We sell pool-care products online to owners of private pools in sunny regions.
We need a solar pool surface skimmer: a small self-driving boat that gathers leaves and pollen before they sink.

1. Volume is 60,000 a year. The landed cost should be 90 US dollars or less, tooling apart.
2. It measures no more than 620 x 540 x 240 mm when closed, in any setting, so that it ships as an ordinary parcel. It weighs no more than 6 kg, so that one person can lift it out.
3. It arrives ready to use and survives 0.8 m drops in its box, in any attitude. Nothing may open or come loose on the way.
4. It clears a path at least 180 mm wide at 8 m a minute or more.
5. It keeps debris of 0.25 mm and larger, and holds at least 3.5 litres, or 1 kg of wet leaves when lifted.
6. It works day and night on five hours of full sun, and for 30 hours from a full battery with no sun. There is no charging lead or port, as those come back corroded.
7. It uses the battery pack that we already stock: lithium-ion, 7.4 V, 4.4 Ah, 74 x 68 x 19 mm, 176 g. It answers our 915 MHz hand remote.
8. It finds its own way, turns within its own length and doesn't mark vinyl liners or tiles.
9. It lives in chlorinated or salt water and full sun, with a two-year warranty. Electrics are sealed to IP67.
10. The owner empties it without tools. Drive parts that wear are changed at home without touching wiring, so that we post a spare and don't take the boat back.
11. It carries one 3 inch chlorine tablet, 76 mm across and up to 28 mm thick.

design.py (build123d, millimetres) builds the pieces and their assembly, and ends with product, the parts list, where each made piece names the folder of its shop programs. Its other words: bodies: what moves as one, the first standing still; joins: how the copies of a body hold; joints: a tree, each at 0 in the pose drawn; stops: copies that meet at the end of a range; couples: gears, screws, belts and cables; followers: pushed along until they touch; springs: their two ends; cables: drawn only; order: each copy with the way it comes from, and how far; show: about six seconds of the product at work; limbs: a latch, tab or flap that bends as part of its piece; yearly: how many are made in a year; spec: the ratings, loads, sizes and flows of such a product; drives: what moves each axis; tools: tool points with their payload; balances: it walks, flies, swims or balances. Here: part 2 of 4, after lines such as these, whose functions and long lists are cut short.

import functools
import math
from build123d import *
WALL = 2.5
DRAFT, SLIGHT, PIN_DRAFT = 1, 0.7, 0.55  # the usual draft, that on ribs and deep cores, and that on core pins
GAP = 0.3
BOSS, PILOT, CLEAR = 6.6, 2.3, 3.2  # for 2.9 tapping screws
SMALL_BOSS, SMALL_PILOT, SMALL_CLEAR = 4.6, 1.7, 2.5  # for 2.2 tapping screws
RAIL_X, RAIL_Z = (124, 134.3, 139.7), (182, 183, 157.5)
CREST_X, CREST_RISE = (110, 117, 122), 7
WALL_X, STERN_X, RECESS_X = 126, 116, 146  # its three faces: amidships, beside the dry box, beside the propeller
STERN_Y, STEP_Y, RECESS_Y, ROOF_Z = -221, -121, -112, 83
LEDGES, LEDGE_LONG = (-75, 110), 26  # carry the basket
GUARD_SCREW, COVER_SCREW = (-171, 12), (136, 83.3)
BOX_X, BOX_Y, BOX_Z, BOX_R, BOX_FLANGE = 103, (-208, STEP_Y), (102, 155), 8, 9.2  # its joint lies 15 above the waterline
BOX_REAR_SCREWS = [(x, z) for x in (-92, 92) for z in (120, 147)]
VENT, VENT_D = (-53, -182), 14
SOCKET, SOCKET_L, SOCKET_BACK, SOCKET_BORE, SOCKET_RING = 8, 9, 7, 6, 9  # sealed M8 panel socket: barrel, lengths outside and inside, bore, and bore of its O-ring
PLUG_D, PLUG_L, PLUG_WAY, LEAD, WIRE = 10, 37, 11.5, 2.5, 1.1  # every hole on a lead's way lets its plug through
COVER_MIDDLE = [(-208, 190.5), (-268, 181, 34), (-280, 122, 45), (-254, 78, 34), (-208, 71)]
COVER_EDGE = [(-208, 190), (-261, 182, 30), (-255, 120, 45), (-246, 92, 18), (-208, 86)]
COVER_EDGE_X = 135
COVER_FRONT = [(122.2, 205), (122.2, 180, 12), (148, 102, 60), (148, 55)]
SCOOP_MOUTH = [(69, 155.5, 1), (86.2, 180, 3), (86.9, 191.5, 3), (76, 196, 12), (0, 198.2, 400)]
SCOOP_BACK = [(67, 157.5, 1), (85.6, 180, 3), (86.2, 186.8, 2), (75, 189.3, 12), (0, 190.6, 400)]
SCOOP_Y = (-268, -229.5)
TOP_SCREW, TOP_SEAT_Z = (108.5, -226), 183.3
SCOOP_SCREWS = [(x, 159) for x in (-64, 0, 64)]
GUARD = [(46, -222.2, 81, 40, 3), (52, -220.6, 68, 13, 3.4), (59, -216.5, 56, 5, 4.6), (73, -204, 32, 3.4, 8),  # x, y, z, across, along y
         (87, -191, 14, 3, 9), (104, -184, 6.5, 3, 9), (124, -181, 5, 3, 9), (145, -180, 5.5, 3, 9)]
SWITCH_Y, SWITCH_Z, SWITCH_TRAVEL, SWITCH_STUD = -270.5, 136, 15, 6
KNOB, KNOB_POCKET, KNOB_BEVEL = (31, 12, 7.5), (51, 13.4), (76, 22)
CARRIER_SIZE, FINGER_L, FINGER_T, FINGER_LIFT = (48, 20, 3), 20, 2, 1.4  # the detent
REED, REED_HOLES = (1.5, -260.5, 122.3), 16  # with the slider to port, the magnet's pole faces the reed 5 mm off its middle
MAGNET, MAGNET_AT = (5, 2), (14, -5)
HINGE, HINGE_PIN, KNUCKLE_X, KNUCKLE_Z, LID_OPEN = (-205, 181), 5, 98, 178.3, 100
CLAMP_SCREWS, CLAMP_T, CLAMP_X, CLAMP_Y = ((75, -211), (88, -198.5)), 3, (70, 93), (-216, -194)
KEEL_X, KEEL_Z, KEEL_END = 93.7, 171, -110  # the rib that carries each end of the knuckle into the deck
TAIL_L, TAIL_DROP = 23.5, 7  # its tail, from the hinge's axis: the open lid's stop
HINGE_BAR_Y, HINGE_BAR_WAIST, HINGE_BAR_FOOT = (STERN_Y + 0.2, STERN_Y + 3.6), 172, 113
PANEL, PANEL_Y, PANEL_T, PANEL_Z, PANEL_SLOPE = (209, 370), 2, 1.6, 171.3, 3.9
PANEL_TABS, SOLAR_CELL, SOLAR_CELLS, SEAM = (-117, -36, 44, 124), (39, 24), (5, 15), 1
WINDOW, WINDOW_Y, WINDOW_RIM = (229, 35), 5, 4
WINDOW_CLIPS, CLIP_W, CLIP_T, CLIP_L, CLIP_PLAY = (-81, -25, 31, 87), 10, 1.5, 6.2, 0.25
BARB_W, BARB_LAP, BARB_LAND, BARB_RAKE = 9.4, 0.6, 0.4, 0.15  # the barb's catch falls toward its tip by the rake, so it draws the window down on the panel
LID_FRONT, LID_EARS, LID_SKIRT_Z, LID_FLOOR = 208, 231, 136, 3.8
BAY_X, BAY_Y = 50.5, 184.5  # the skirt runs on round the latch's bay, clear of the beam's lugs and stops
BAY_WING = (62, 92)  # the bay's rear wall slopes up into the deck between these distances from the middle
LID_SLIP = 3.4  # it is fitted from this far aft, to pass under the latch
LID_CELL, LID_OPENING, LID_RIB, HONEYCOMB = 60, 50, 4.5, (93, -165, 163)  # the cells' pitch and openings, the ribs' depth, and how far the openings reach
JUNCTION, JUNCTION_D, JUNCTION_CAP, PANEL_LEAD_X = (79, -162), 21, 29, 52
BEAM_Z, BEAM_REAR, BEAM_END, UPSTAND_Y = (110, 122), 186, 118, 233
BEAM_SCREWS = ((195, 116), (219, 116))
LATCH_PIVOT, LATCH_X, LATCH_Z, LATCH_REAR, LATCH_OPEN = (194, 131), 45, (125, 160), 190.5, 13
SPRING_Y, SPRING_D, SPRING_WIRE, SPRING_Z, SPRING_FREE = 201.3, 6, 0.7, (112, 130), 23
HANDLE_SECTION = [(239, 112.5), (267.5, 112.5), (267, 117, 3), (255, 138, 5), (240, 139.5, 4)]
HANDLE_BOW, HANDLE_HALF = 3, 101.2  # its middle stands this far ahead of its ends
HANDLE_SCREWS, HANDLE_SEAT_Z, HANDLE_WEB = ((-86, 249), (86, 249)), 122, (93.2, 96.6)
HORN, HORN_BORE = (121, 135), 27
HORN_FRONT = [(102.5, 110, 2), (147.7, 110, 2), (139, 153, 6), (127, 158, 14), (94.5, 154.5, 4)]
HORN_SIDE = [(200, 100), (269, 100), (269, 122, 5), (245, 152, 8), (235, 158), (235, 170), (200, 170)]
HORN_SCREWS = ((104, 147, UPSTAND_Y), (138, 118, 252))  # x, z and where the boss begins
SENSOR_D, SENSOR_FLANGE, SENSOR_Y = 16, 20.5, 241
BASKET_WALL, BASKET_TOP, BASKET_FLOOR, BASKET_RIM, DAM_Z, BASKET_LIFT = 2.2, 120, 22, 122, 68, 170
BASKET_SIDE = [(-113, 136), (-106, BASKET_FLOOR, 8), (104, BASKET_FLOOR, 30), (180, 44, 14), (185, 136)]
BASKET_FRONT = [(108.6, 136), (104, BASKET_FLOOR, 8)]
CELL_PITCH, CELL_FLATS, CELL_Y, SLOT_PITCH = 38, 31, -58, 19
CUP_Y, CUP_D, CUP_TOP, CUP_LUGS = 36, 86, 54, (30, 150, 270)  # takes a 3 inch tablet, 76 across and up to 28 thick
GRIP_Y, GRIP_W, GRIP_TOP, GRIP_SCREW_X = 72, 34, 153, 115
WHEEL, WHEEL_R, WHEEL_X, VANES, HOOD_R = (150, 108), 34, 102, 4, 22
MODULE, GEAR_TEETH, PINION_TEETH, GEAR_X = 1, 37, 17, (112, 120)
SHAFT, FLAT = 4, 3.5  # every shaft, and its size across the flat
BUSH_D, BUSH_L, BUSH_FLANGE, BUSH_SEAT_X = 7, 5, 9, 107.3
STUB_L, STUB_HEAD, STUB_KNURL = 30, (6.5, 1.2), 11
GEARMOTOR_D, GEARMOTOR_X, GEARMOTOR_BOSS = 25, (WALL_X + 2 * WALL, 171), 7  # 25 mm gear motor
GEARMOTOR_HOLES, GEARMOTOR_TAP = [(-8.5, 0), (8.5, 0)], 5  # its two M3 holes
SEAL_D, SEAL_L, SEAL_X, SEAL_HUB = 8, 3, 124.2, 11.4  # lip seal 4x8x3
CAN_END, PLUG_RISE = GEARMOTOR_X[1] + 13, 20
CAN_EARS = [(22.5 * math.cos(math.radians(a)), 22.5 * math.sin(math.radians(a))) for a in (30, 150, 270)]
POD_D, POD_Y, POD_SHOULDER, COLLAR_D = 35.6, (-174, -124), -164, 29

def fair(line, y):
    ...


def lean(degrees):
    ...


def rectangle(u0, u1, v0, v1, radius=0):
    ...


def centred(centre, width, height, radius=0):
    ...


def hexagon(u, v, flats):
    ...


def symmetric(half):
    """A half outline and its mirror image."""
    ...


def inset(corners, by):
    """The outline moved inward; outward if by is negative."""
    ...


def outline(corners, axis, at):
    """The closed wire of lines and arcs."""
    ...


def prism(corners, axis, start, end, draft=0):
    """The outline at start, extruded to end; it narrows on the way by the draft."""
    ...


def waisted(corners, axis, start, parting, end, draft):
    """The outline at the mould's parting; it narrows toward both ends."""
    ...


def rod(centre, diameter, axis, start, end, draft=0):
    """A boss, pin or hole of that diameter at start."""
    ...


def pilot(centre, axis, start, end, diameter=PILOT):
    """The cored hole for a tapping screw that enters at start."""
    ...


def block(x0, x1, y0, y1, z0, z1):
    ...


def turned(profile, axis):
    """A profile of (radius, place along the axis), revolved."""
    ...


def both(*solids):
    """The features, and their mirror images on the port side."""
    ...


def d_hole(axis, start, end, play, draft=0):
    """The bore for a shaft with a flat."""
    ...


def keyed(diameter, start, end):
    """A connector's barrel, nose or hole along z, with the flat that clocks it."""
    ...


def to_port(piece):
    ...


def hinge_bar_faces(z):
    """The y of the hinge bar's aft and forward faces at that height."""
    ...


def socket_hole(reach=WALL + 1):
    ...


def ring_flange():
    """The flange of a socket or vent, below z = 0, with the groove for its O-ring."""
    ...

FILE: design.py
def plug_nose():
    return keyed(SOCKET_BORE + 0.06, 2.5, SOCKET_L) & turned([(0, 2.5), (SOCKET_BORE / 2 - 0.5, 2.5), (SOCKET_BORE / 2 + 0.5, 3.5), (SOCKET_BORE / 2 + 0.5, SOCKET_L), (0, SOCKET_L)], "z")


def plug_grip(start, end):
    return turned([(0, start), (PLUG_D / 2, start, 0.5), (PLUG_D / 2, end - 6), (LEAD / 2 + 0.8, end), (0, end)], "z")


def make_plug():
    """Moulded onto its lead, with its contacts and seal in a hard nose; it is drawn in its socket's frame"""
    with BuildPart() as plug:
        add([plug_nose(), plug_grip(SOCKET_L, PLUG_L)])
    return plug.part


def make_angled_plug():
    with BuildPart() as plug:
        add([plug_nose(), rod((0, 0), PLUG_D + 1, "z", SOCKET_L, SOCKET_L + PLUG_D + 2)])
        add(Pos(Z=SOCKET_L + PLUG_D / 2 + 1) * Rot(Y=90) * plug_grip(0, PLUG_L - 15))
    return plug.part


def make_vent():
    """A membrane under a slotted cap lets air through, but no water; the flange bears on z = 0."""
    with BuildPart() as vent:
        add([ring_flange(), rod((0, 0), SOCKET, "z", 0, SOCKET_L - 1), turned([(0, -7), (VENT_D / 2 - 1, -7, 1.5), (VENT_D / 2 - 1, -WALL), (0, -WALL)], "z")])
        add(rod((0, 0), 4, "z", SOCKET_L, -1), mode=Mode.SUBTRACT)
        with Locations((0, 0, -WALL - 1)), PolarLocations(VENT_D / 2 - 1, 6):
            Box(3, 3, 1.2, mode=Mode.SUBTRACT)
    return vent.part


# ---- Stern cover and switch
def cover_body(depth):
    def section(x):
        t = (x / COVER_EDGE_X) ** 2
        return inset([tuple(u + (v - u) * t for u, v in zip(a, b)) for a, b in zip(COVER_MIDDLE, COVER_EDGE)], depth)
    barrel = Solid.make_loft([outline(section(x), "x", x) for x in (-150, -75, 0, 75, 150)])
    return barrel & prism(inset(symmetric(COVER_FRONT), depth), "y", STERN_Y + 5, -285, 4)


def scoop(grow, start, end):
    """The pocket for the hand, from one y to another."""
    def wire(y):
        t = (y - SCOOP_Y[0]) / (SCOOP_Y[1] - SCOOP_Y[0])
        half = [tuple(u + (v - u) * t for u, v in zip(a, b)) for a, b in zip(SCOOP_MOUTH, SCOOP_BACK)]
        return outline(inset(symmetric(half), -grow), "y", y)
    return Solid.make_loft([wire(start), wire(end)], ruled=True)


def guard():
    """The band that runs from the cover, under the propeller, to the hull."""
    wires = []
    for before, (x, y, z, across, along), after in zip(GUARD[:1] + GUARD, GUARD, GUARD[1:] + GUARD[-1:]):
        normal = Vector(before[2] - after[2], 0, after[0] - before[0]).normalized()
        if z > GUARD[2][2]:
            normal = Vector(1, 0, 0)
        corners = [(across / 2, along / 2), (across / 2 - 0.4, -along / 2), (0.4 - across / 2, -along / 2), (-across / 2, along / 2)]
        wires.append(Wire.make_polygon([Vector(x, y + v, z) + normal * u for u, v in corners]))
    return Solid.make_loft(wires)


def knob_recess(grow):
    """The slider's pocket, and the wide bevel round it."""
    pocket, mouth = (inset(centred((0, SWITCH_Z), *size, radius), -grow) for size, radius in ((KNOB_POCKET, 3), (KNOB_BEVEL, 7)))
    sections = ((pocket, SWITCH_Y + grow), (inset(pocket, -0.4), SWITCH_Y - 2.8 + grow), (mouth, SWITCH_Y - 7.8 + grow), (inset(mouth, -2), SWITCH_Y - 15))
    return Solid.make_loft([outline(corners, "y", y) for corners, y in sections], ruled=True)


def detent_cam():
    """The rib inside the cover that the carrier's finger rides over; the finger's nose lies at the foot of one ramp or the other"""
    low, half = SWITCH_Z + CARRIER_SIZE[1] / 2 + GAP, SWITCH_TRAVEL / 2 - FINGER_LIFT - 0.27
    ramps = [(-half, low, 0.6), (half, low, 0.6), (half + 1.9, low + 1.9), (half + 1.9, low + 2.5), (-half - 1.9, low + 2.5), (-half - 1.9, low + 1.9)]
    return prism(ramps, "y", SWITCH_Y + WALL + CARRIER_SIZE[2] + 0.6, -285, -PIN_DRAFT)


def make_stern_cover():
    hood_edge = [(-226.5, 160), (-226.5, 210), (-265, 210), (-267, 197.5), (-260.5, 185, 20), (-261, 160)]
    hood = [(89.4, 165), (89.4, 189, 2), (76, 191.6, 14), (0, 193, 400)], [(88.7, 165), (88.7, 193.8, 4), (76.5, 199.2, 14), (0, 201.4, 400)]
    with BuildPart() as room:
        add(cover_body(WALL))
        add(scoop(WALL, -285, SCOOP_Y[1] + WALL), mode=Mode.SUBTRACT)
        add([knob_recess(WALL), detent_cam()], mode=Mode.SUBTRACT)
        add(both(prism(rectangle(TOP_SCREW[0] - 6, TOP_SCREW[0] + 6, TOP_SEAT_Z, 195), "y", STERN_Y + 1, -250, -0.6)), mode=Mode.SUBTRACT)
        add([rod((REED[0] + s * REED_HOLES / 2, REED[2]), SMALL_BOSS, "y", REED[1], -285, -DRAFT) for s in (-1, 1)], mode=Mode.SUBTRACT)
    with BuildPart() as cover:
        add(cover_body(0))
        cheeks = [e for f in cover.faces() if abs(f.center().X) > 110 and f.bounding_box().size.X < 40 for e in f.edges()]
        fillet([e for e in cheeks if cheeks.count(e) == 1 and e.bounding_box().min.Y < STERN_Y], 4)
        # A raised panel on each side of the hood, and a step along the chin
        add(cover_body(-0.6) & prism(rectangle(-114.5, 114.5, 173, 220, 12), "y", STERN_Y, -285, DRAFT))
        add(prism(symmetric([(128, 60), (126, 100), (104, 116, 20)]), "y", STERN_Y - 8, -285, -DRAFT) - cover_body(0.8), mode=Mode.SUBTRACT)
        add(Solid.make_loft([outline(symmetric(hood[0]), "y", SCOOP_Y[1] + WALL), outline(symmetric(hood[1]), "y", -272)], ruled=True) & prism(hood_edge, "x", -95, 95))
        add(block(-150, 150, STERN_Y, -200, 60, 210), mode=Mode.SUBTRACT)
        add(both(guard(), waisted(rectangle(RECESS_X - 2.4, RECESS_X, 2.5, 16), "y", -186, GUARD[-1][1], GUARD_SCREW[0] + 4, SLIGHT)))
        add(both(prism(rectangle(COVER_SCREW[0] - 4, COVER_SCREW[0] + 4, COVER_SCREW[1] - 3.5, 91, 2), "y", STERN_Y, STERN_Y - 2)))
        add(prism(rectangle(145.5, COVER_FRONT[-1][0], 92.5, 98.5), "y", STERN_Y, STERN_Y - 2.9))  # a pad for the gate
        add(room.part, mode=Mode.SUBTRACT)
        add(scoop(0, -285, SCOOP_Y[1]), mode=Mode.SUBTRACT)
        add(prism(rectangle(-KNUCKLE_X - 1.5, KNUCKLE_X + 1.5, 175, 210), "y", SCOOP_Y[1] + WALL, -215, -3), mode=Mode.SUBTRACT)
        add(knob_recess(0), mode=Mode.SUBTRACT)
        for at in SCOOP_SCREWS:  # the hinge bar holds the scoop's back
            add(rod(at, BOSS, "y", hinge_bar_faces(at[1])[0], SCOOP_Y[1] + 1, -DRAFT))
            add(pilot(at, "y", hinge_bar_faces(at[1])[0], SCOOP_Y[1] + 1.5), mode=Mode.SUBTRACT)
        add(prism(centred((0, SWITCH_Z), 2 * SWITCH_STUD + SWITCH_TRAVEL + SMALL_BOSS + 0.2, SMALL_BOSS + 0.6), "y", SWITCH_Y, SWITCH_Y + WALL), mode=Mode.SUBTRACT)
        add(both(rod(TOP_SCREW, 7, "z", TOP_SEAT_Z + 1.3, 196), rod(TOP_SCREW, CLEAR, "z", TOP_SEAT_Z - 1, 195)), mode=Mode.SUBTRACT)
        add(both(rod(COVER_SCREW, SMALL_CLEAR, "y", STERN_Y, STERN_Y - 2), rod(GUARD_SCREW, CLEAR, "x", RECESS_X - 3, RECESS_X + 1)), mode=Mode.SUBTRACT)
        add([pilot((REED[0] + s * REED_HOLES / 2, REED[2]), "y", REED[1], REED[1] - 11, SMALL_PILOT) for s in (-1, 1)], mode=Mode.SUBTRACT)
    return cover.part


def make_switch_knob():
    """The ribbed slider; it bears on y = 0, and its two studs pass through the cover."""
    w, h, deep = KNOB
    with BuildPart() as knob:
        add(prism(centred((0, 0), w, h, 2), "y", 0, -deep, 2))
        chamfer(knob.faces().sort_by(Axis.Y)[0].edges(), 0.6)
        add(prism(centred((0, 0), w - 3.6, h - 3.6, 0.6), "y", 0, 2 - deep, 2), mode=Mode.SUBTRACT)
        for x in (-SWITCH_STUD, SWITCH_STUD):
            add(rod((x, 0), SMALL_BOSS, "y", WALL + 0.4, 1 - deep, -DRAFT))
            add(pilot((x, 0), "y", WALL + 0.4, 2 - deep, SMALL_PILOT), mode=Mode.SUBTRACT)
        with Locations((0, -deep, 0)), GridLocations(1.6, 0, 16, 1):
            Box(0.8, 0.6, h - 4, mode=Mode.SUBTRACT)
    return knob.part


def make_switch_carrier():
    """Behind the cover: it keeps the knob in and carries the magnet, and its springy finger clicks into on and off with about 5 N"""
    width, height, thick = CARRIER_SIZE
    top, nose = height / 2, FINGER_LIFT + GAP + 0.25
    with BuildPart() as carrier:
        add(prism(centred((0, 0), width, height, 2), "y", 0, thick))
        add([prism(rectangle(-FINGER_L, width, top - 2 * FINGER_T - 0.2, top - FINGER_T, 1), "y", 0, thick), block(nose + 1, width, 0, thick, top - FINGER_T - 1, top)], mode=Mode.SUBTRACT)
        add(prism([(-nose, top), (nose, top), (0, top + nose, 0.6)], "y", 0, thick))
        add(rod(MAGNET_AT, MAGNET[0] + 3.6, "y", thick, 5.5))
        add(rod(MAGNET_AT, MAGNET[0] + 0.2, "y", 2.6, 5.5), mode=Mode.SUBTRACT)
        add([rod((x, 0), SMALL_CLEAR, "y", 0, thick) for x in (-SWITCH_STUD, SWITCH_STUD)], mode=Mode.SUBTRACT)
    return carrier.part


def make_reed_switch():
    with BuildPart() as reed:
        add([block(-11.5, 11.5, 0, 2, -3.5, 3.5), block(-11.5, 11.5, 0, 5, 3.5, 7.5)])
        add([rod((s * REED_HOLES / 2, 0), SMALL_CLEAR, "y", 0, 2) for s in (-1, 1)], mode=Mode.SUBTRACT)
    return reed.part


def make_hinge_bar():
    """The wall behind the lid, with a hollow cheek for each hinge pin; two ribbed legs take the lid's and the stern handle's loads to the dry box."""
    foot, waist, (aft, fore) = 160.5, HINGE_BAR_WAIST, HINGE_BAR_Y
    crown = [(-230, 188.2), (-210, 188.2, 1), (-206.5, 186.5), (-203, 186.3), (-195, 179.3), (-195, 100), (-230, 100)]
    plan = rectangle(KNUCKLE_X + 0.6, 122.3, aft, -199.2)
    with BuildPart() as bar:
        add(prism(rectangle(-115.6, 115.6, aft, fore), "z", waist, HINGE_BAR_FOOT, PIN_DRAFT))
        add(prism(symmetric([(84, HINGE_BAR_FOOT - 1), (82, 140, 12)]), "y", -225, -210), mode=Mode.SUBTRACT)
        add(both(prism(crown, "x", 90, 130) & waisted(plan, "z", foot, waist, 190, PIN_DRAFT)))
        add(both(rod(TOP_SCREW, BOSS, "z", TOP_SEAT_Z - 0.06, waist, -DRAFT)))
        add(both(prism(rectangle(TOP_SCREW[0] - 1.6, TOP_SCREW[0] + 1.6, TOP_SCREW[1], STERN_Y + 1.5), "z", TOP_SEAT_Z - 0.5, waist, -DRAFT)))
        add(both(prism(inset(crown, WALL), "x", 90, 130) & prism(rectangle(KNUCKLE_X + 3.8, 119.9, fore + 0.1, -201.6), "z", foot, 190, SLIGHT)), mode=Mode.SUBTRACT)
        for x, reach, top in ((KNUCKLE_X + 2.2, -207.6, foot + 1), (113, -204, 190)):
            add(both(prism(rectangle(x - 1.4, x + 1.4, fore - 1.5, reach), "z", top, HINGE_BAR_FOOT + 2, PIN_DRAFT) & prism(inset(crown, 1), "x", 90, 130)))
        brace = [(aft, HINGE_BAR_FOOT), (BOX_Y[0], HINGE_BAR_FOOT), (BOX_Y[0], BOX_Z[1]), (fore - 0.3, waist), (aft, waist)]
        add(both(prism(rectangle(85, 87.8, fore - 1.5, BOX_Y[0] - 0.5), "z", waist, HINGE_BAR_FOOT + 2, PIN_DRAFT) & prism(brace, "x", 80, 90)))
        # The lid's tail swings through a notch, and meets a lug ahead of the cheek
        notch, cheek, toe = KEEL_X - 0.6, KNUCKLE_X + 0.6, BOX_Z[1] + 1
        lug = prism([(notch, -197), (cheek, -197), (cheek, -201.2), (cheek + 4.4, -201.2), (cheek + 4.4, -189.4), (notch, -189.4)], "z", waist, toe, PIN_DRAFT)
        above = prism([(notch - 1, toe + 8), (cheek - 0.3, toe + 8), (cheek + 0.4, waist + 1), (notch - 1, waist + 1)], "y", -198, -188)
        tail = Pos(0, *HINGE) * Rot(X=LID_OPEN) * block(notch - 1, cheek + 0.1, -TAIL_L - 5, 0, -TAIL_DROP, 0)
        add(both((lug & prism([(-205, toe), (-189, toe), (-189, toe + 10), (-197, waist), (-205, waist)], "x", 90, 110)) - [tail, above]))
        add(both(prism([(notch - 3, waist + 1), (notch, foot - 2), (cheek - 0.35, foot - 2), (cheek - 0.05, waist + 1)], "y", aft - 1, fore + 1)), mode=Mode.SUBTRACT)
        add(both(pilot(TOP_SCREW, "z", TOP_SEAT_Z, waist), rod(HINGE, HINGE_PIN, "x", 95, 125)), mode=Mode.SUBTRACT)
        add([rod(at, CLEAR, "y", fore + 1, aft - 1) for at in BOX_REAR_SCREWS + SCOOP_SCREWS], mode=Mode.SUBTRACT)
    return bar.part


# ---- Lid
PANEL_PLACE = Pos(0, PANEL_Y, PANEL_Z - PANEL_Y * lean(PANEL_SLOPE)) * Rot(X=-PANEL_SLOPE)  # the middle of the panel's face
KNUCKLE = [(-217.6, KNUCKLE_Z), (-217.4, 194.2, 12), (-194.5, 195, 4), (-185.3, 183), (-185.5, KNUCKLE_Z)]
LID_PLAN = symmetric([(KNUCKLE_X, -225), (KNUCKLE_X, HINGE[0] + 6.5), (150, HINGE[0] + 6.5), (150, LID_EARS), (95, LID_EARS), (83, LID_FRONT, 8)])


def lid_section(y):
    """The right half of the lid's top, and of its underside."""
    deck, rail_x, rail_z, crest = deck_z(y), fair(RAIL_X, y), fair(RAIL_Z, y), fair(CREST_X, y)
    ridge = rail_z + CREST_RISE
    top = [(106.5, deck, 3), (crest, ridge, 4), (rail_x - 7, ridge - 0.8, 6), (rail_x - 0.7, rail_z + 1.2), (rail_x - 0.6, rail_z - 1.5)]
    under = [(107.2, deck - LID_FLOOR), (crest + 1.5, ridge - 2.8), (rail_x - 8.2, ridge - 3.5), (rail_x - 3.2, rail_z - 0.2), (rail_x - 3.1, rail_z - 1.5)]
    return top, under


def lid_loft(section):
    return Solid.make_loft([outline(symmetric(section(y)), "y", y) for y in (-204, -94, 16, 126, 236)])


def oblong(length, width, centre=(0, WINDOW_Y - PANEL_Y)):
    return centred(centre, width, length, width / 2 - 0.01)


def deck_z(y):
    return PANEL_Z - y * lean(PANEL_SLOPE)


def mid_skin(y):
    """The right half of the lid's section, halfway through its wall."""
    return [((a[0] + b[0]) / 2, (a[1] + b[1]) / 2) for a, b in zip(*lid_section(y))][:4]


def lid_cells(rows):
    spots = [((k + (row + 1) % 2 / 2) * LID_CELL, WINDOW_Y + row * LID_CELL * math.sqrt(3) / 2) for row in rows for k in range(-3, 3)]
    return [(x, y) for x, y in spots if x > -3 * LID_CELL]


def honeycomb():
    """The ribs under the panel; they run on into the rails, and round the window."""
    under = lambda y: [(fair(RAIL_X, y) - 1.9, fair(RAIL_Z, y) - 1), (fair(CREST_X, y) + 3, fair(RAIL_Z, y) - 1), (PANEL[0] / 2, deck_z(y) - LID_FLOOR - LID_RIB)]
    rim = lambda grow, draft: PANEL_PLACE * prism(oblong(WINDOW[0] + grow, WINDOW[1] + grow), "z", 0, -12, draft)
    with BuildPart() as cells:
        add([prism(hexagon(x, y, LID_CELL - 2.5), "z", deck_z(y) + 22, deck_z(y) - 12, -SLIGHT) for x, y in lid_cells(range(-4, 5))])
        add(rim(3.6, DRAFT), mode=Mode.SUBTRACT)
    with BuildPart() as ribs:
        add(lid_loft(lambda y: mid_skin(y) + under(y)) & prism(rectangle(-150, 150, KNUCKLE[-1][0] - 1.5, LID_EARS - 6), "z", 200, 130, DRAFT))
        add([cells.part, rim(0, -DRAFT)], mode=Mode.SUBTRACT)
        add(prism(inset(rectangle(-BAY_X, BAY_X, BAY_Y, LID_EARS), -WALL / 2), "z", LID_SKIRT_Z, deck_z(0)), mode=Mode.SUBTRACT)
        add(prism(inset(centred(JUNCTION, JUNCTION_CAP, JUNCTION_CAP, JUNCTION_CAP / 2 - 0.01), -0.6), "z", 185, 165, -DRAFT), mode=Mode.SUBTRACT)
        add(prism(rectangle(JUNCTION[0] - JUNCTION_CAP / 2 - 2.6, KEEL_X + 1, -190, JUNCTION[1] - 6), "z", 185, 165, -DRAFT), mode=Mode.SUBTRACT)
    return ribs.part


def deck_openings():
    """The cells are open, so that air reaches the panel's back; a spine, the window's frame and the seats of the ribs and the junction stay."""
    half, aft, fore = HONEYCOMB
    with BuildSketch() as openings:
        add([Face(outline(hexagon(x, y, LID_OPENING)[::-1], "z", 0)) for x, y in lid_cells(range(-3, 4))])
        add(Face(outline(rectangle(-half, half, aft, fore), "z", 0)), mode=Mode.INTERSECT)
        kept = [rectangle(-5, 5, aft, fore), oblong(WINDOW[0] + 12, WINDOW[1] + 12, (0, WINDOW_Y)), centred(JUNCTION, JUNCTION_CAP + 7, 80),
                *(centred((s * 80, GRIP_Y - 10), 34, 74) for s in (1, -1))]
        add([Face(outline(corners, "z", 0)) for corners in kept], mode=Mode.SUBTRACT)
    return [Solid.extrude(Pos(Z=150) * face, (0, 0, 40)) for face in openings.faces() if face.area > 250]

def bay_wall(start, root):
    """The section of a wall of the latch's bay, from one face on; root gives the height of the deck's underside, into which it is rounded."""
    end, thinned = start + WALL, (root(start) - LID_SKIRT_Z) * lean(SLIGHT)
    return [(start - WALL, root(start - WALL) + GAP), (start, root(start), WALL / 2), (start + thinned, LID_SKIRT_Z),
            (end - thinned, LID_SKIRT_Z), (end, root(end), WALL / 2), (end + WALL, root(end + WALL) + GAP)]


def make_lid():
    filled = lid_loft(lambda y: mid_skin(y) + [(fair(RAIL_X, y) - 1.9, 100)])
    notch = symmetric([(LATCH_X + 1, LATCH_REAR - 1, 4), (LATCH_X + 1, 215)])
    chamfered = [(HINGE[0] + 6.5, HINGE[1] + 0.5), (HINGE[0] + 13.5, HINGE[1] + 11), (-230, HINGE[1] + 11), (-230, HINGE[1] + 0.5)]
    pocket = centred((0, 0), PANEL[0] + 1, PANEL[1] + 1, 4)
    with BuildPart() as lid:
        add(lid_loft(lambda y: lid_section(y)[0] + lid_section(y)[1][::-1]))
        add(honeycomb())
        # The skirt at the bow, the rails' rear ends, the legs that hold the paddle wheel down and the ribs that hold the basket's grip
        front = prism(symmetric([(84.5, LID_FRONT - 2.3, 10), (98.6, LID_EARS + 2), (98.6, 245)]), "z", LID_SKIRT_Z, 165, -DRAFT)
        toe, hood = WHEEL[1] + HOOD_R - 5, prism(centred((WHEEL[0] + LID_SLIP / 2, WHEEL[1]), 2 * HOOD_R + 0.8 + LID_SLIP, 2 * HOOD_R + 0.8, HOOD_R + 0.39), "x", 110, 130)
        legs = [prism(rectangle(120.2, 123, WHEEL[0] - 14, WHEEL[0] + 14), "z", 178, toe, SLIGHT), prism(rectangle(113.5, 122, WHEEL[0] - 1.3, WHEEL[0] + 1.3), "z", 178, toe, SLIGHT)]
        ribs = [prism(rectangle(x - 1, x + 1, GRIP_Y - 24, GRIP_Y + 24), "z", 170, GRIP_TOP + 0.5, DRAFT) for x in (68, 78)]
        end = prism([(HINGE[0] + 5, HINGE[1] - 0.5), (HINGE[0] + 9, HINGE[1] - 0.5), (HINGE[0] + 16.7, HINGE[1] + 11), (HINGE[0] + 5, HINGE[1] + 11)], "x", 100, 122)
        add([feature & filled for feature in (front, *both(*(leg - hood for leg in legs), *ribs))])
        # The walls round the latch's bay join the skirt's two halves into one beam, which keeps the legs down on the wheel's gear
        under, (knee, reach) = lambda y: deck_z(y) - LID_FLOOR, BAY_WING
        wings = prism(symmetric([(knee, LID_SKIRT_Z), (reach, deck_z(BAY_Y))]), "y", WHEEL[0], LID_FRONT)
        side = Solid.make_loft([outline(bay_wall(BAY_X, lambda x: under(y)), "y", y) for y in (BAY_Y - WALL / 2, LID_FRONT)], ruled=True)
        add([prism(bay_wall(BAY_Y - WALL, under), "x", -reach, reach) & wings, *both(side)])
        add(both(end & filled & block(0, 130, -200, -180, HINGE[1] - 0.4, 200)))
        add(prism(LID_PLAN, "z", 120, 200, SLIGHT), mode=Mode.INTERSECT)
        add(prism(chamfered, "x", -130, 130), mode=Mode.SUBTRACT)
        # The knuckle, with a saddle and two screw bosses for each hinge pin
        with BuildPart(mode=Mode.PRIVATE) as hollow:
            add(prism(inset([(-217.7, 165), *KNUCKLE[1:4], (-185, 165)], WALL), "x", -100, 100) & prism(rectangle(-KEEL_X, KEEL_X, -225, -180), "z", 170, 196, 0.6))
            add(both(prism(rectangle(84.6, 86.4, -220, -180), "z", KNUCKLE_Z, 196, -DRAFT), *(rod(at, BOSS, "z", KNUCKLE_Z, 196, -DRAFT) for at in CLAMP_SCREWS)), mode=Mode.SUBTRACT)
            add(prism(rectangle(-0.7, 0.7, -220, -180), "z", KNUCKLE_Z, 196, -SLIGHT), mode=Mode.SUBTRACT)
        add(prism(KNUCKLE, "x", -100, 100) & waisted(rectangle(-KNUCKLE_X, KNUCKLE_X, -225, -180), "z", KNUCKLE_Z, 183, 196, DRAFT))
        add(hollow.part, mode=Mode.SUBTRACT)
        tip, tail_z = HINGE[0] - TAIL_L, HINGE[1] - TAIL_DROP
        keel = [(tip, tail_z), (HINGE[0] + 5, tail_z), (HINGE[0] + 12, KEEL_Z), (KEEL_END, KEEL_Z), (KEEL_END + 1, deck_z(KEEL_END) - 2), (KNUCKLE[-1][0], 183), (KNUCKLE[0][0], 183),
                (tip + 0.06, tail_z + 5, 1)]
        add(both(prism(keel, "x", 90, 100) & prism(rectangle(KEEL_X, KNUCKLE_X, -235, -100), "z", 183, KEEL_Z, DRAFT)))
        r = HINGE_PIN / 2 + 0.12
        saddle = [(HINGE[0] - r - 0.3, KEEL_Z), (HINGE[0] + r + 0.3, KEEL_Z), (HINGE[0] + r, HINGE[1] + r, r - 0.05), (HINGE[0] - r, HINGE[1] + r, r - 0.05)]
        add(both(prism(saddle, "x", 81, KNUCKLE_X + 1), *(pilot(at, "z", KNUCKLE_Z, top) for at, top in zip(CLAMP_SCREWS, (189, 192)))), mode=Mode.SUBTRACT)
        # The panel's pocket and tabs, the window and the lead's way out
        add(PANEL_PLACE * prism(pocket, "z", -PANEL_T, 1, -8), mode=Mode.SUBTRACT)
        tabs = [(PANEL[0] / 2 + 1, y - PANEL_Y) for y in PANEL_TABS]
        add(both(*(PANEL_PLACE * prism(centred((x - 1.3, y), 4.2, 8.8), "z", 1, -5, -6) for x, y in tabs)), mode=Mode.SUBTRACT)
        add(both(*(PANEL_PLACE * prism(centred(at, 6, 8), "z", 0.05, 1.7, 8) for at in tabs)))
        light = oblong(WINDOW[0] - 2 * WINDOW_RIM, WINDOW[1] - 2 * WINDOW_RIM, (0, WINDOW_Y))
        add(prism(light, "z", PANEL_Z, 200, -DRAFT) + prism(light, "z", PANEL_Z, 140, -DRAFT), mode=Mode.SUBTRACT)
        add(deck_openings(), mode=Mode.SUBTRACT)
        add([rod(JUNCTION, JUNCTION_D + 2, "z", 186, 170, -DRAFT), prism(rectangle(JUNCTION[0] - 2, JUNCTION[0] + 2, -182.5, JUNCTION[1]), "z", 186, 170, -DRAFT)], mode=Mode.SUBTRACT)
        add([prism(centred((JUNCTION[0], -186), 4.2, 9), "z", HINGE[1] + GAP, 170, -DRAFT), prism(centred((PANEL_LEAD_X, -216), 8, 8), "z", 185.5, 170, -DRAFT)], mode=Mode.SUBTRACT)
        # The latch's notch, with a catch at each end
        add(prism(notch, "z", LID_SKIRT_Z - 1, 165, -0.6), mode=Mode.SUBTRACT)
        catch = [(LATCH_REAR - 3, 152), (LATCH_REAR - 0.5, 152), (LATCH_REAR + 3, 156), (LATCH_REAR + 3, LATCH_Z[1] - WALL - GAP), (LATCH_REAR - 3, LATCH_Z[1] - WALL - GAP)]
        add(both(prism(catch, "x", 28, 45) & prism(rectangle(30.5, 37.5, 180, 200), "z", 151, 160, -2)))
    return lid.part


def make_solar_panel():
    """64 cells laminated under a textured film, with a potted junction beneath; the middle column leaves room for the window."""
    (wide, long), (columns, rows) = SOLAR_CELL, SOLAR_CELLS
    with BuildPart() as panel:
        with BuildSketch():
            RectangleRounded(*PANEL, 4)
            with Locations((0, WINDOW_Y - PANEL_Y)):
                SlotOverall(WINDOW[0] - 2 * WINDOW_RIM, WINDOW[1] - 2 * WINDOW_RIM, rotation=90, mode=Mode.SUBTRACT)
        extrude(amount=-PANEL_T)
        with BuildSketch():
            Rectangle(columns * wide + SEAM, rows * long + SEAM)
            with GridLocations(wide, long, columns, rows):
                Rectangle(wide - SEAM, long - SEAM, mode=Mode.SUBTRACT)
            Rectangle(wide - SEAM, (rows - 4) * long - SEAM, mode=Mode.SUBTRACT)
        extrude(amount=-0.2, mode=Mode.SUBTRACT)
        add(rod((JUNCTION[0], JUNCTION[1] - PANEL_Y), JUNCTION_D, "z", -PANEL_T, -8))
    return panel.part


def make_window():
    """Its eight clips pass through the panel's slot and hook under the lid's deck."""
    length, width = WINDOW
    with BuildPart() as window:
        add(prism(oblong(length, width), "z", 0, 1.5))
        add(prism(oblong(length - 2 * WINDOW_RIM, width - 2 * WINDOW_RIM), "z", 1.5, 4, 10))
        fillet(window.faces().sort_by(Axis.Z)[-1].edges(), 1)
        add(prism(oblong(length - 2 * WINDOW_RIM - 4, width - 2 * WINDOW_RIM - 4), "z", 0, 2.2, 10), mode=Mode.SUBTRACT)
        edge, tip_z = width / 2 - WINDOW_RIM, -LID_FLOOR - BARB_RAKE
        x, tip = edge - CLIP_PLAY, edge + BARB_LAP
        barb = [(x - CLIP_T / 2, -LID_FLOOR), (edge, -LID_FLOOR), (tip, tip_z), (tip, tip_z - BARB_LAND), (x - 0.1, -CLIP_L), (x - CLIP_T / 2, -CLIP_L)]
        for y in WINDOW_CLIPS:
            add(both(prism(rectangle(x - CLIP_T, x, y - CLIP_W / 2, y + CLIP_W / 2), "z", 0.5, -CLIP_L, DRAFT), prism(barb, "y", y - BARB_W / 2, y + BARB_W / 2)))
    return window.part


def clamp_plate(corners):
    """Closes a saddle of the lid under its pin."""
    return prism(corners, "z", KNUCKLE_Z, KNUCKLE_Z - CLAMP_T) - [rod(at, CLEAR, "z", KNUCKLE_Z, KNUCKLE_Z - CLAMP_T) for at in CLAMP_SCREWS]


def make_hinge_clamp():
    with BuildPart() as clamp:
        add(clamp_plate(rectangle(*CLAMP_X, *CLAMP_Y, 2)).mirror(Plane.YZ))
    return clamp.part


def make_lead_cover():
    """The starboard hinge clamp; it reaches forward over the panel's lead, and caps the junction."""
    low = KNUCKLE_Z - CLAMP_T - 3.5
    with BuildPart() as cover:
        add(clamp_plate(rectangle(JUNCTION[0] - JUNCTION_CAP / 2 - 2, CLAMP_X[1], CLAMP_Y[0], JUNCTION[1] - 7, 2)))
        add(rod(JUNCTION, JUNCTION_CAP, "z", KNUCKLE_Z, low, 2))
        fillet(cover.faces().sort_by(Axis.Z)[0].edges(), 1.5)
        add([rod(JUNCTION, JUNCTION_CAP - 4.6, "z", KNUCKLE_Z, low + 1.8, 2), PANEL_PLACE * block(0, 120, -200, -130, -LID_FLOOR - 0.15, 0)], mode=Mode.SUBTRACT)
    return cover.part


# ---- Bow
def make_bow_beam():
    """Ties the bows together, and carries the latch, the handle and the horns."""
    low, top = BEAM_Z
    plan = symmetric([(BEAM_END, BEAM_REAR, 3), (BEAM_END, UPSTAND_Y - 0.5), (97, UPSTAND_Y - 0.5), (84, LID_FRONT + 0.5, 8)])
    upstand = [(UPSTAND_Y, low), (UPSTAND_Y, 150.5), (UPSTAND_Y - 2.2, 150.5), (UPSTAND_Y - 3, low)]
    y, z = LATCH_PIVOT
    with BuildPart() as beam:
        add(prism(plan, "z", low, top, 1.5))
        add(both(*(rod(at, BOSS, "x", WALL_X, BEAM_END - 1.5, -DRAFT) for at in BEAM_SCREWS)))
        add(prism(inset(plan, WALL), "z", low, top - WALL, 1.5), mode=Mode.SUBTRACT)
        add(both(prism(upstand, "x", 90, 150) & prism([(99, low), (146, low), (136, 155), (99.8, 155)], "y", 225, 240)))
        add(prism(symmetric([(98.5, 266), (98.5, UPSTAND_Y - 2), (95.5, UPSTAND_Y - 2), (91, HANDLE_SECTION[0][0])]), "z", low, low + WALL))
        add(both(prism(rectangle(*HANDLE_WEB, 226, 256), "z", low, top, DRAFT)))  # carry the boat when it is lifted by the handle
        for at in HANDLE_SCREWS:
            add(rod(at, 11, "z", low + 1, HANDLE_SEAT_Z, DRAFT))
            add([rod(at, 7, "z", low, HANDLE_SEAT_Z - WALL, DRAFT), rod(at, CLEAR, "z", low, HANDLE_SEAT_Z)], mode=Mode.SUBTRACT)
        # The latch's lugs, stop and spring well, and the lid's rests
        lug = [(y - 6, top - 1), (y + 7, top - 1), (y + 4, z + 4.5, 3.5), (y - 4.5, z + 4.5, 3.5)]
        add(both(prism(lug, "x", 40, 55) & prism(rectangle(LATCH_X + GAP, LATCH_X + GAP + 4.6, 180, 210), "z", top - 1, 140, 0.6)))
        add(both(prism(rectangle(39, LATCH_X + 1.6, BEAM_REAR + 1.2, LATCH_REAR + 0.2), "z", top - 1, 146, 0.6)))
        add(prism([(-5.3, SPRING_Y - 5.3, 5), (5.3, SPRING_Y - 5.3, 5), (5.3, LID_FRONT - 1), (-5.3, LID_FRONT - 1)], "z", top - 1, low, DRAFT))
        add(rod((0, SPRING_Y), SPRING_D + 0.5, "z", SPRING_Z[0], top, -DRAFT), mode=Mode.SUBTRACT)
        add(both(prism(rectangle(62, 64.6, 199, LID_FRONT - 0.3), "z", top - 1, LID_SKIRT_Z, DRAFT)))
        add(both(rod(LATCH_PIVOT, 3, "x", LATCH_X, LATCH_X + 6), *(pilot(at, "x", WALL_X, BEAM_END - WALL - 1) for at in BEAM_SCREWS)), mode=Mode.SUBTRACT)
        for x, height, start in HORN_SCREWS:
            if start > UPSTAND_Y:
                add(both(rod((x, height), BOSS + 0.6, "y", UPSTAND_Y - 1, start, DRAFT)))
            add(both(rod((x, height), CLEAR, "y", UPSTAND_Y - 4, start, -PIN_DRAFT)), mode=Mode.SUBTRACT)
        add(both(rod(HORN, SENSOR_D + 2, "y", UPSTAND_Y - 4, UPSTAND_Y)), mode=Mode.SUBTRACT)
    return beam.part


def make_latch():
    """A ribbed rocker, open toward the lid; its shoulders hook over the lid's catches."""
    low, top = LATCH_Z
    front = symmetric([(LATCH_X, low), (LATCH_X, top, 3), (31, top), (29.5, top + 4.5, 1.5)])
    side = [(LATCH_REAR, LATCH_PIVOT[1] + 1), (LATCH_REAR + 0.4, LATCH_PIVOT[1] - 1), (LATCH_REAR + 1.8, low), (LID_FRONT, low), (LID_FRONT, top - 1.5),
            (LID_FRONT - 6.5, top + 5), (LATCH_REAR + 3.6, top + 5), (LATCH_REAR + 1.7, top), (LATCH_REAR, top - 2)]
    room = symmetric([(LATCH_X - WALL, low - 3), (LATCH_X - WALL, top - WALL, 1), (29, top - WALL), (27.5, top + 2.2)])
    room_side = [(180, 120), (LID_FRONT - 3, 120), (LID_FRONT - 3, top - 2.5), (LID_FRONT - 9, top + 3.5), (180, top + 3.5)]
    with BuildPart() as latch:
        add(prism(front, "y", LATCH_REAR, LID_FRONT, 0.6) & prism(side, "x", -50, 50))
        add(prism(room, "y", LATCH_REAR, LID_FRONT - 3, 0.6) & prism(room_side, "x", -50, 50), mode=Mode.SUBTRACT)
        add(prism(rectangle(-8, 8, SPRING_Z[1], SPRING_Z[1] + WALL), "y", LID_FRONT - 2, SPRING_Y - 4, 0.6))
        add([prism(centred((5.6 * k, (low + top) / 2 + 1.5), 3, top - low - 8), "y", LID_FRONT, LID_FRONT - 1.3, 15) for k in range(-6, 7)], mode=Mode.SUBTRACT)
        add(both(prism(rectangle(10, 34, low + 5.5, low + 7.5), "y", LID_FRONT, LID_FRONT - 3.2, DRAFT)), mode=Mode.SUBTRACT)
        add(rod(LATCH_PIVOT, 3.25, "x", -50, 50), mode=Mode.SUBTRACT)
    return latch.part


def make_latch_spring():
    """The room that the coils take"""
    with BuildPart() as spring:
        with BuildSketch():
            Circle(SPRING_D / 2)
            Circle(SPRING_D / 2 - SPRING_WIRE, mode=Mode.SUBTRACT)
        extrude(amount=SPRING_Z[1] - SPRING_Z[0])
    return spring.part


def bowed(corners):
    """A section of the front handle, run along its bow."""
    return Solid.make_loft([Pos(Y=HANDLE_BOW * (1 - (x / HANDLE_HALF) ** 2)) * outline(corners, "x", x) for x in (-110, 0, 110)])


def make_front_handle():
    ends = symmetric([(HANDLE_HALF, 111), (HANDLE_HALF - 0.05, 114), (96, 142)])
    deep = [(HANDLE_SECTION[0][0] - 0.2, 105), (HANDLE_SECTION[1][0] + 0.8, 105), *HANDLE_SECTION[2:]]
    dent = [(265, 110), (264.6, 116, 3), (255.6, 131.5), (255.3, 140), (275, 140), (275, 110)]
    with BuildPart() as room:
        add(bowed(inset(deep, 2.4)) & prism(inset(symmetric([(102.6, 105), (96, 142)]), WALL), "y", 230, 275))
        add(bowed([(263, 104), (262.6, 115.5, 3), (253.2, 131), (252.9, 142), (278, 142), (278, 104)]) & prism(symmetric([(70.6, 103), (72.6, 143)]), "y", 240, 285), mode=Mode.SUBTRACT)
        add([rod(at, BOSS, "z", HANDLE_SEAT_Z, 142, -DRAFT) for at in HANDLE_SCREWS], mode=Mode.SUBTRACT)
    with BuildPart() as handle:
        add(bowed(HANDLE_SECTION) & prism(ends, "y", 230, 275))
        add(bowed(dent) & prism(symmetric([(68, 109), (70, 139)]), "y", 240, 285), mode=Mode.SUBTRACT)
        add(room.part, mode=Mode.SUBTRACT)
        add(both(prism(rectangle(HANDLE_WEB[0] - GAP, HANDLE_WEB[1] + GAP, 236, 244), "z", BEAM_Z[0], BEAM_Z[1] + GAP, DRAFT)), mode=Mode.SUBTRACT)
        add([pilot(at, "z", HANDLE_SEAT_Z, 136.5) for at in HANDLE_SCREWS], mode=Mode.SUBTRACT)
    return handle.part


@functools.cache
def make_sensor_horn():
    """A ribbed nose round the mouth of an ultrasonic transmitter."""
    wall = 2.2
    mouth = lambda grow, start: rod(HORN, SENSOR_FLANGE + 3 + 2 * grow, "y", start, 275, -4)
    sunk = [(200, 100), (269, 100), (269, 119.4), (245, 149.4, 6), (234.4, 155.8), (234.4, 170), (200, 170)]
    with BuildPart() as room:
        add(prism(inset(HORN_FRONT, wall), "y", UPSTAND_Y, 275, DRAFT))
        add(prism([(200, 100), (266.7, 100), (266.7, 118.6), (243.6, 147.3), (233.6, 153.2), (200, 153.8)], "x", 85, 155), mode=Mode.INTERSECT)
        add(mouth(2, SENSOR_Y - 2), mode=Mode.SUBTRACT)
        add([rod((x, z), BOSS, "y", start, 275, -DRAFT) for x, z, start in HORN_SCREWS], mode=Mode.SUBTRACT)
    with BuildPart() as grooves:
        add([prism([(x - 1.6, 118), (x + 1.6, 118), (x + 1.6 - (x - 90) / 12, 165), (x - 1.6 - (x - 90) / 12, 165)], "y", 230, 275, -0.6) for x in (105, 110, 115.3, 120.6, 126, 131.3, 136.6)])
        add([prism(sunk, "x", 85, 155), rod(HORN, HORN_BORE + 6, "y", 230, 275, DRAFT)], mode=Mode.SUBTRACT)
    with BuildPart() as horn:
        add(prism(HORN_FRONT, "y", UPSTAND_Y, 275, DRAFT) & prism(HORN_SIDE, "x", 85, 155))
        add(grooves.part, mode=Mode.SUBTRACT)
        add(room.part, mode=Mode.SUBTRACT)
        add([mouth(0, SENSOR_Y), rod(HORN, SENSOR_D + 0.2, "y", SENSOR_Y - 3, SENSOR_Y)], mode=Mode.SUBTRACT)
        add([pilot((x, z), "y", start, start + depth) for (x, z, start), depth in zip(HORN_SCREWS, (9, 13))], mode=Mode.SUBTRACT)
    return horn.part


def make_port_sensor_horn():
    return to_port(make_sensor_horn())


def make_transducer():
    """A sealed 40 kHz transducer in its rubber sleeve; the flange bears on y = 0."""
    with BuildPart() as sensor:
        add(turned([(0, -10), (SENSOR_D / 2 - 0.5, -10), (SENSOR_D / 2, -9.5), (SENSOR_D / 2, 0), (SENSOR_FLANGE / 2, 0), (SENSOR_FLANGE / 2, 2.5, 1), (7.5, 2.5), (7, 1), (0, 1)], "y"))
    return sensor.part


# ---- Basket and paddle wheel
def floor_cells():
    """The honeycomb of the basket's floor, round the tablet cup."""
    with BuildSketch() as cells:
        add([Face(outline(hexagon((k + row % 2 / 2) * CELL_PITCH, CELL_Y + row * CELL_PITCH * math.sqrt(3) / 2, CELL_FLATS)[::-1], "z", 0))
             for row in range(-1, 6) for k in range(-3, 3) if abs(k + row % 2 / 2) < 2.1])
        add(Face(outline(rectangle(-94, 94, -96, 96), "z", 0)), mode=Mode.INTERSECT)
        with Locations((0, CUP_Y)):
            Circle(CUP_D / 2 + 4, mode=Mode.SUBTRACT)
    return [face for face in cells.faces() if face.area > 100]


def rear_windows(reach=-112.5):
    """Ten slots whose feet slope in pairs, and the half cells between the pairs."""
    shapes = []
    for k in range(-5, 5):
        x, low = (k + 0.5) * SLOT_PITCH, (43, 49) if k % 2 == 0 else (49, 43)
        shapes.append([(x - 5, low[0]), (x + 5, low[1]), (x + 5, 86, 4.9), (x - 5, 86, 4.9)])
    shapes += [[(x - 15, 32), (x + 15, 32), (x + 15, 35.5), (x, 44), (x - 15, 35.5)] for x in (k * CELL_PITCH + SLOT_PITCH for k in range(-2, 2))]
    return [prism(shape, "y", -103, reach, -DRAFT) for shape in shapes]


def make_basket():
    rim = BASKET_TOP - WALL
    inside = inset(BASKET_SIDE, BASKET_WALL)
    mouth = [(inside[0][0] - 0.3, 140), *inside[1:4], (inside[3][0] + 1.3, DAM_Z), (200, DAM_Z), (200, 140)]
    sheer = [(-125, 0), (195, 0), (195, 100), (WHEEL[0] + 21, rim), (WHEEL[0] - 19, rim), (WHEEL[0] - 19, BASKET_TOP), (-125, BASKET_TOP)]
    arch = rod(WHEEL, 2 * HOOD_R, "x", -BASKET_RIM, BASKET_RIM) & block(-130, 130, 120, 180, rim, 140)
    with BuildPart() as basket:
        add(prism(BASKET_SIDE, "x", -115, 115) & prism(symmetric(BASKET_FRONT), "y", -120, 195))
        add(prism(sheer, "x", -115, 115), mode=Mode.INTERSECT)
        add(prism(symmetric([(BASKET_RIM, -117, 10), (BASKET_RIM, WHEEL[0] - 18)]), "z", rim, BASKET_TOP))
        add(arch)
        add(both(rod(WHEEL, 2 * (HOOD_R - 2), "x", 105, BASKET_RIM + 1) & prism([(108.1, rim - 1), (130, rim - 1), (130, 136), (108.6, 136)], "y", 120, 180)), mode=Mode.SUBTRACT)
        add(prism(mouth, "x", -115, 115) & prism(inset(symmetric([(108.9, 144), BASKET_FRONT[1]]), BASKET_WALL), "y", -120, 205), mode=Mode.SUBTRACT)
        add([Solid.extrude(Pos(Z=BASKET_FLOOR) * cell, (0, 0, BASKET_WALL)) for cell in floor_cells()], mode=Mode.SUBTRACT)
        add(rear_windows(), mode=Mode.SUBTRACT)
        # The cup for a chlorine tablet
        add(rod((0, CUP_Y), CUP_D, "z", BASKET_FLOOR + 1, CUP_TOP, SLIGHT) - rod((0, CUP_Y), CUP_D - 4.4, "z", BASKET_FLOOR, CUP_TOP + 1, -SLIGHT))
        add(prism(centred((0, CUP_Y + CUP_D / 2), 6.4, 8), "z", CUP_TOP - 3, CUP_TOP + 1, -2), mode=Mode.SUBTRACT)  # for the cap's key
        r = CUP_D / 2
        lug = [(r - 1.2, CUP_TOP - 0.1), (r - 0.45, CUP_TOP - 0.1), (r + 0.35, CUP_TOP - 2.2), (r + 0.35, CUP_TOP - 3), (r - 1.2, CUP_TOP - 3)]
        for place in (Pos(Y=CUP_Y) * Rot(Z=turn) for turn in CUP_LUGS):  # each cored through the floor
            add(place * prism(rectangle(r - 0.5, r + 2, -4.3, 4.3), "z", CUP_TOP - 2.4, BASKET_FLOOR - 1, -PIN_DRAFT), mode=Mode.SUBTRACT)
            add(place * prism(lug, "y", -4, 4))
        with Locations((0, CUP_Y, BASKET_FLOOR + BASKET_WALL)), PolarLocations(24, 8):
            Hole(6, BASKET_WALL)
        # Bosses for the grip, notches for the guide ribs and seats for the bushes
        add(both(rod((GRIP_SCREW_X, GRIP_Y), BOSS, "z", rim + 1, rim - 8, DRAFT)))
        add(both(pilot((GRIP_SCREW_X, GRIP_Y), "z", BASKET_TOP, rim - 8)), mode=Mode.SUBTRACT)
        add(both(*(block(BASKET_RIM - 4.4, 130, y - 1.5, y + 1.5, rim, BASKET_TOP) for y in LEDGES)), mode=Mode.SUBTRACT)
        add(both(rod(WHEEL, BUSH_D - 0.04, "x", 100, 110), rod(WHEEL, BUSH_FLANGE + 1, "x", BUSH_SEAT_X, 110)), mode=Mode.SUBTRACT)
    return basket.part


def make_floor_mesh():
    with BuildPart() as mesh:
        Box(192, 194, 0.3, align=(Align.CENTER, Align.CENTER, Align.MAX))
    return mesh.part


def make_rear_mesh():
    with BuildPart() as mesh:
        Box(190, 0.3, 60, align=(Align.CENTER, Align.MAX, Align.MIN))
    return mesh.part


def make_tablet_cap():
    """The perforated cap of the cup; its underside lies on z = 0, and a barb in its skirt snaps under each of the cup's lugs; a key keeps them in line."""
    r = CUP_D / 2
    barb = [(r + 1.2, -3.05), (r - 0.25, -3.05), (r - 0.25, -3.5), (r + 0.55, -5.5), (r + 1.2, -5.5)]
    with BuildPart() as cap:
        add(rod((0, 0), CUP_D + 4.8, "z", -5.5, 2, DRAFT))
        add(rod((0, 0), CUP_D + 1, "z", 0, -5.5, -DRAFT), mode=Mode.SUBTRACT)
        for turn in CUP_LUGS:
            add(Rot(Z=turn) * prism(rectangle(r - 1.8, r + 0.55, -3.8, 3.8), "z", -3.05, 2.1, -DRAFT), mode=Mode.SUBTRACT)
            add(Rot(Z=turn) * prism(barb, "y", -3.5, 3.5))
        add(prism(centred((0, r - 0.5), 5.8, 2.6), "z", 0, -2.6, 2))
        spots = [((k + row % 2 / 2) * 12, row * 6 * math.sqrt(3)) for row in range(-3, 4) for k in range(-3, 4)]
        add([prism(hexagon(x, y, 9), "z", 0, 2) for x, y in spots if math.hypot(x, y) < 33], mode=Mode.SUBTRACT)
    return cap.part


def make_basket_grip():
    """A ribbed bridge with a long slot in its top."""
    arch = symmetric([(120, BASKET_TOP), (119.3, GRIP_TOP, 20)])
    web = [symmetric([(x + 0.2, BASKET_TOP - 6), (x - 2.5, z, r)]) for x, z, r in ((111, GRIP_TOP - 7, 13), (108.6, GRIP_TOP - 9.3, 11))]
    strip = lambda y, width: prism(rectangle(-130, 130, y - width / 2, y + width / 2), "z", BASKET_TOP, GRIP_TOP + 1, 0.6)
    with BuildPart() as grip:
        add([prism(arch, "y", -20, 20) & strip(y, 2.6) for y in (1.3 - GRIP_W / 2, -7, 7, GRIP_W / 2 - 1.3)])
        add(prism(web[0], "y", -GRIP_W / 2 + 1, GRIP_W / 2 - 1) & block(-130, 130, -20, 20, BASKET_TOP, 160))
        add(both(block(109, 119.5, -GRIP_W / 2 + 1, GRIP_W / 2 - 1, BASKET_TOP, BASKET_TOP + WALL)))
        add(prism(web[1], "y", -20, 20), mode=Mode.SUBTRACT)
        add(prism(centred((0, 0), 170, 11, 5.4), "z", GRIP_TOP - 10, GRIP_TOP - 6.9), mode=Mode.SUBTRACT)
        add(both(rod((GRIP_SCREW_X, 0), CLEAR, "z", BASKET_TOP, BASKET_TOP + WALL)), mode=Mode.SUBTRACT)
    return grip.part


def make_paddle_wheel():
    """Four vanes in a cross, with a hub for a stub axle at each end; the axis is x."""
    vane = [(-1.4, 0), (-0.8, WHEEL_R), (0.8, WHEEL_R), (1.4, 0)]
    ends = prism(symmetric([(WHEEL_X - 1.5, -WHEEL_R - 1), (WHEEL_X - 0.5, 0), (WHEEL_X - 1.5, WHEEL_R + 1)]), "y", -40, 40)
    with BuildPart() as wheel:
        add([Rot(X=360 / VANES * k) * prism(vane, "x", -WHEEL_X, WHEEL_X) for k in range(VANES)])
        add(ends, mode=Mode.INTERSECT)
        add(both(turned([(0, WHEEL_X - 16), (1, WHEEL_X - 16), (4.2, WHEEL_X - 12), (4.2, WHEEL_X), (0, WHEEL_X)], "x")))
        add(both(rod((0, 0), SHAFT - 0.04, "x", WHEEL_X, WHEEL_X - 13)), mode=Mode.SUBTRACT)
    return wheel.part


def make_stub_axle():
    """Headed from wire, and knurled where it is pressed into the wheel and the gear; the head bears on z = 0"""
    d, h = STUB_HEAD
    with BuildPart() as stub:
        add(turned([(0, -STUB_L), (SHAFT / 2 - 0.4, -STUB_L), (SHAFT / 2, 0.6 - STUB_L), (SHAFT / 2, 0), (d / 2, 0), (d / 2, h, 0.4), (0, h)], "z"))
    return stub.part


def make_bush():
    """A water-lubricated bush. Its flange seats on z = 0, and is trapped there by the rotor's sleeve, the gear or the collar"""
    bore, outside, taper = SHAFT / 2 + 0.1, BUSH_D / 2 + 0.028, lean(PIN_DRAFT)
    with BuildPart() as bush:
        add(turned([(bore, -BUSH_L), (outside - 0.45, -BUSH_L), (outside - (BUSH_L - 0.6) * taper, 0.6 - BUSH_L), (outside, 0), (BUSH_FLANGE / 2, 0),
                    (BUSH_FLANGE / 2, 1), (bore + 0.35, 1), (bore + (BUSH_L + 0.7) * taper, 0.7)], "z"))
    return bush.part


def gear_outline(teeth, relief, z):
    """Involute teeth of 20 degrees, thinned for backlash, and all round by the relief."""
    pitch = MODULE * teeth / 2
    base, root, tip = pitch * math.cos(math.radians(20)), pitch - 1.25 * MODULE - relief, pitch + MODULE - relief
    unwound = lambda r: math.sqrt(max((r / base) ** 2 - 1, 0)) - math.acos(min(base / r, 1))
    half = lambda r: (math.pi * MODULE / 2 - 0.06) / (2 * pitch) + unwound(pitch) - unwound(r) - relief / base
    radii = [root, *(max(base, root + 0.3) + (tip - max(base, root + 0.3)) * k / 3 for k in range(4))]
    spot = lambda r, angle: Vector(r * math.cos(angle), r * math.sin(angle), z)
    edges = []
    for k in range(teeth):
        middle = 2 * math.pi * k / teeth - math.pi / 2
        rising, falling = [spot(r, middle - half(r)) for r in radii], [spot(r, middle + half(r)) for r in radii[::-1]]
        edges += [Edge.make_spline(rising), Edge.make_line(rising[-1], falling[0]), Edge.make_spline(falling),
                  Edge.make_line(falling[-1], spot(root, middle + 2 * math.pi / teeth - half(root)))]
    return Wire(edges)


def spur_gear(teeth, hub, narrow_end):
    """A gear cored from both sides, with its hub reaching that far below z = 0; the two gears' teeth are drafted opposite ways, so that they bear evenly"""
    face, rim = GEAR_X[1] - GEAR_X[0], MODULE * (teeth / 2 - 1.25) - 2.2
    with BuildPart() as gear:
        add(Solid.make_loft([gear_outline(teeth, face * lean(SLIGHT) * (end == narrow_end), face * end) for end in (0, 1)], ruled=True))
        add([rod((0, 0), 2 * rim, "z", a, b, 2) - rod((0, 0), 7.6, "z", a, b, -2) for a, b in ((0, 2.8), (face, face - 2.8))], mode=Mode.SUBTRACT)
        add(rod((0, 0), 7.6, "z", 0, -hub, 2))
    return gear.part


def make_wheel_gear():
    with BuildPart() as gear:
        add(spur_gear(GEAR_TEETH, 3, 0))
        add([rod((0, 0), SHAFT - 0.04, "z", 0, GEAR_X[1] - GEAR_X[0]), rod((0, 0), SHAFT + 0.2, "z", 0, -3, -DRAFT)], mode=Mode.SUBTRACT)
    return gear.part


def make_wheel_pinion():
    """Its hub reaches to the basket's side, so that it can't walk off the shaft."""
    with BuildPart() as pinion:
        add(spur_gear(PINION_TEETH, 3, 1))
        add([d_hole("z", 0, GEAR_X[1] - GEAR_X[0], -0.06), rod((0, 0), SHAFT + 0.3, "z", 0, -3, -DRAFT)], mode=Mode.SUBTRACT)
    return pinion.part


def make_axle_collar():
    """Takes the gear's place on the starboard axle, and keeps that bush in its seat"""
    with BuildPart() as collar:
        add(rod((0, 0), 7.6, "z", GEAR_X[1] - GEAR_X[0], -3, DRAFT))
        add([rod((0, 0), SHAFT - 0.04, "z", 3, GEAR_X[1] - GEAR_X[0]), rod((0, 0), SHAFT + 0.2, "z", 3, -3, -DRAFT)], mode=Mode.SUBTRACT)
    return collar.part


# The paddle wheel's drive is drawn along z, which is its distance from the boat's middle
def can_flange(start, end):
    with BuildPart() as flange:
        with BuildSketch(Plane.XY.offset(start)):
            Circle(19.5)
            with Locations(*CAN_EARS):
                Circle(4.6)
        extrude(amount=end - start)
    return flange.part


def make_drive_cover():
    """The gear motor is screwed to it, with its boss in the bore behind the shaft seal; the seal's hub is a spigot in the inner wall."""
    face, motor = WALL_X + WALL, GEARMOTOR_X[0]
    with BuildPart() as cover:
        add([can_flange(face, motor), rod((0, 0), SEAL_HUB, "z", face, SEAL_X, 2)])
        add([rod((0, 0), SEAL_D, "z", SEAL_X, SEAL_X + SEAL_L), rod((0, 0), 5, "z", SEAL_X, motor), rod((0, 0), GEARMOTOR_BOSS + 0.05, "z", motor, motor - 2.7)], mode=Mode.SUBTRACT)
        add([rod((0, 0), size + 0.7, "z", mouth, mouth + way * 0.4, 45) for size, mouth, way in ((SEAL_D, SEAL_X, 1), (GEARMOTOR_BOSS, motor, -1))], mode=Mode.SUBTRACT)
        add([rod(at, CLEAR, "z", face, motor) for at in CAN_EARS + GEARMOTOR_HOLES], mode=Mode.SUBTRACT)
    return cover.part


def make_drive_can():
    """It closes on its O-ring round the motor, which it doesn't touch, and has a socket in its end."""
    mouth, end = WALL_X + 2 * WALL, CAN_END
    with BuildPart() as can:
        add(can_flange(mouth, mouth + 3))
        add(rod((0, 0), GEARMOTOR_D + 5.6, "z", mouth, end + WALL, 0.7))
        add([rod(at, BOSS, "z", mouth, mouth + 10, DRAFT) for at in CAN_EARS])
        add(rod((0, 0), GEARMOTOR_D + 1.4, "z", mouth, end, 0.7), mode=Mode.SUBTRACT)
        add(rod((0, 0), 33.9, "z", mouth, mouth + 1.15) - rod((0, 0), 29.9, "z", mouth, mouth + 2), mode=Mode.SUBTRACT)
        add([Pos(Z=end) * Rot(Z=PLUG_RISE) * socket_hole(), *(pilot(at, "z", mouth, mouth + 10) for at in CAN_EARS)], mode=Mode.SUBTRACT)
    return can.part


def make_gearmotor():
    start, end = GEARMOTOR_X
    r, boss, bore = GEARMOTOR_D / 2, GEARMOTOR_BOSS / 2, SHAFT / 2 + 0.03
    with BuildPart() as motor:
        add(turned([(bore, start - 2.5), (boss, start - 2.5), (boss, start), (r, start), (r, start + 21), (r - 0.3, start + 21), (r - 0.3, end), (0, end), (0, start + 8), (bore, start + 8)], "z"))
        add([rod(at, 3, "z", start, start + GEARMOTOR_TAP) for at in GEARMOTOR_HOLES], mode=Mode.SUBTRACT)
    return motor.part


def make_gearmotor_shaft():
    with BuildPart() as shaft:
        add([d_hole("z", GEAR_X[0], GEAR_X[1], 0), rod((0, 0), SHAFT, "z", GEAR_X[1], GEARMOTOR_X[0] + 7.9)])
    return shaft.part


def make_shaft_seal():
    """Its open side, at z = 0, faces the water."""
    r, lip = SEAL_D / 2 + 0.1, SHAFT / 2 - 0.02
    with BuildPart() as seal:
        add(turned([(r, SEAL_L), (r, 0), (r - 0.7, 0), (r - 0.7, SEAL_L - 1), (2.7, SEAL_L - 1), (2.6, 0.4), (lip, 0.6), (lip, 1.2), (2.3, SEAL_L)], "z"))
    return seal.part

# ---- Propeller drives, drawn about the shaft's axis
def bayonet_slots(reach):
    """The two L-shaped slots in the pod's mouth; their ramps draw the cartridge onto its ring."""
    aft, side, seat = POD_Y[0] - 1, 9.3, POD_SHOULDER - 3.27
    shape = [(-2.8, aft), (2.8, aft), (2.8, seat - 0.6), (4.6, seat), (side, seat), (side, POD_SHOULDER), (-2.8, POD_SHOULDER)]
    slot = prism(shape, "z", 10, reach, -0.6)
    return [slot, Rot(Y=180) * slot]


def saddle_room(reach):
    return prism(rectangle(-161, -126.6, -8.4, 8.4, 2), "x", 12, reach, -DRAFT)
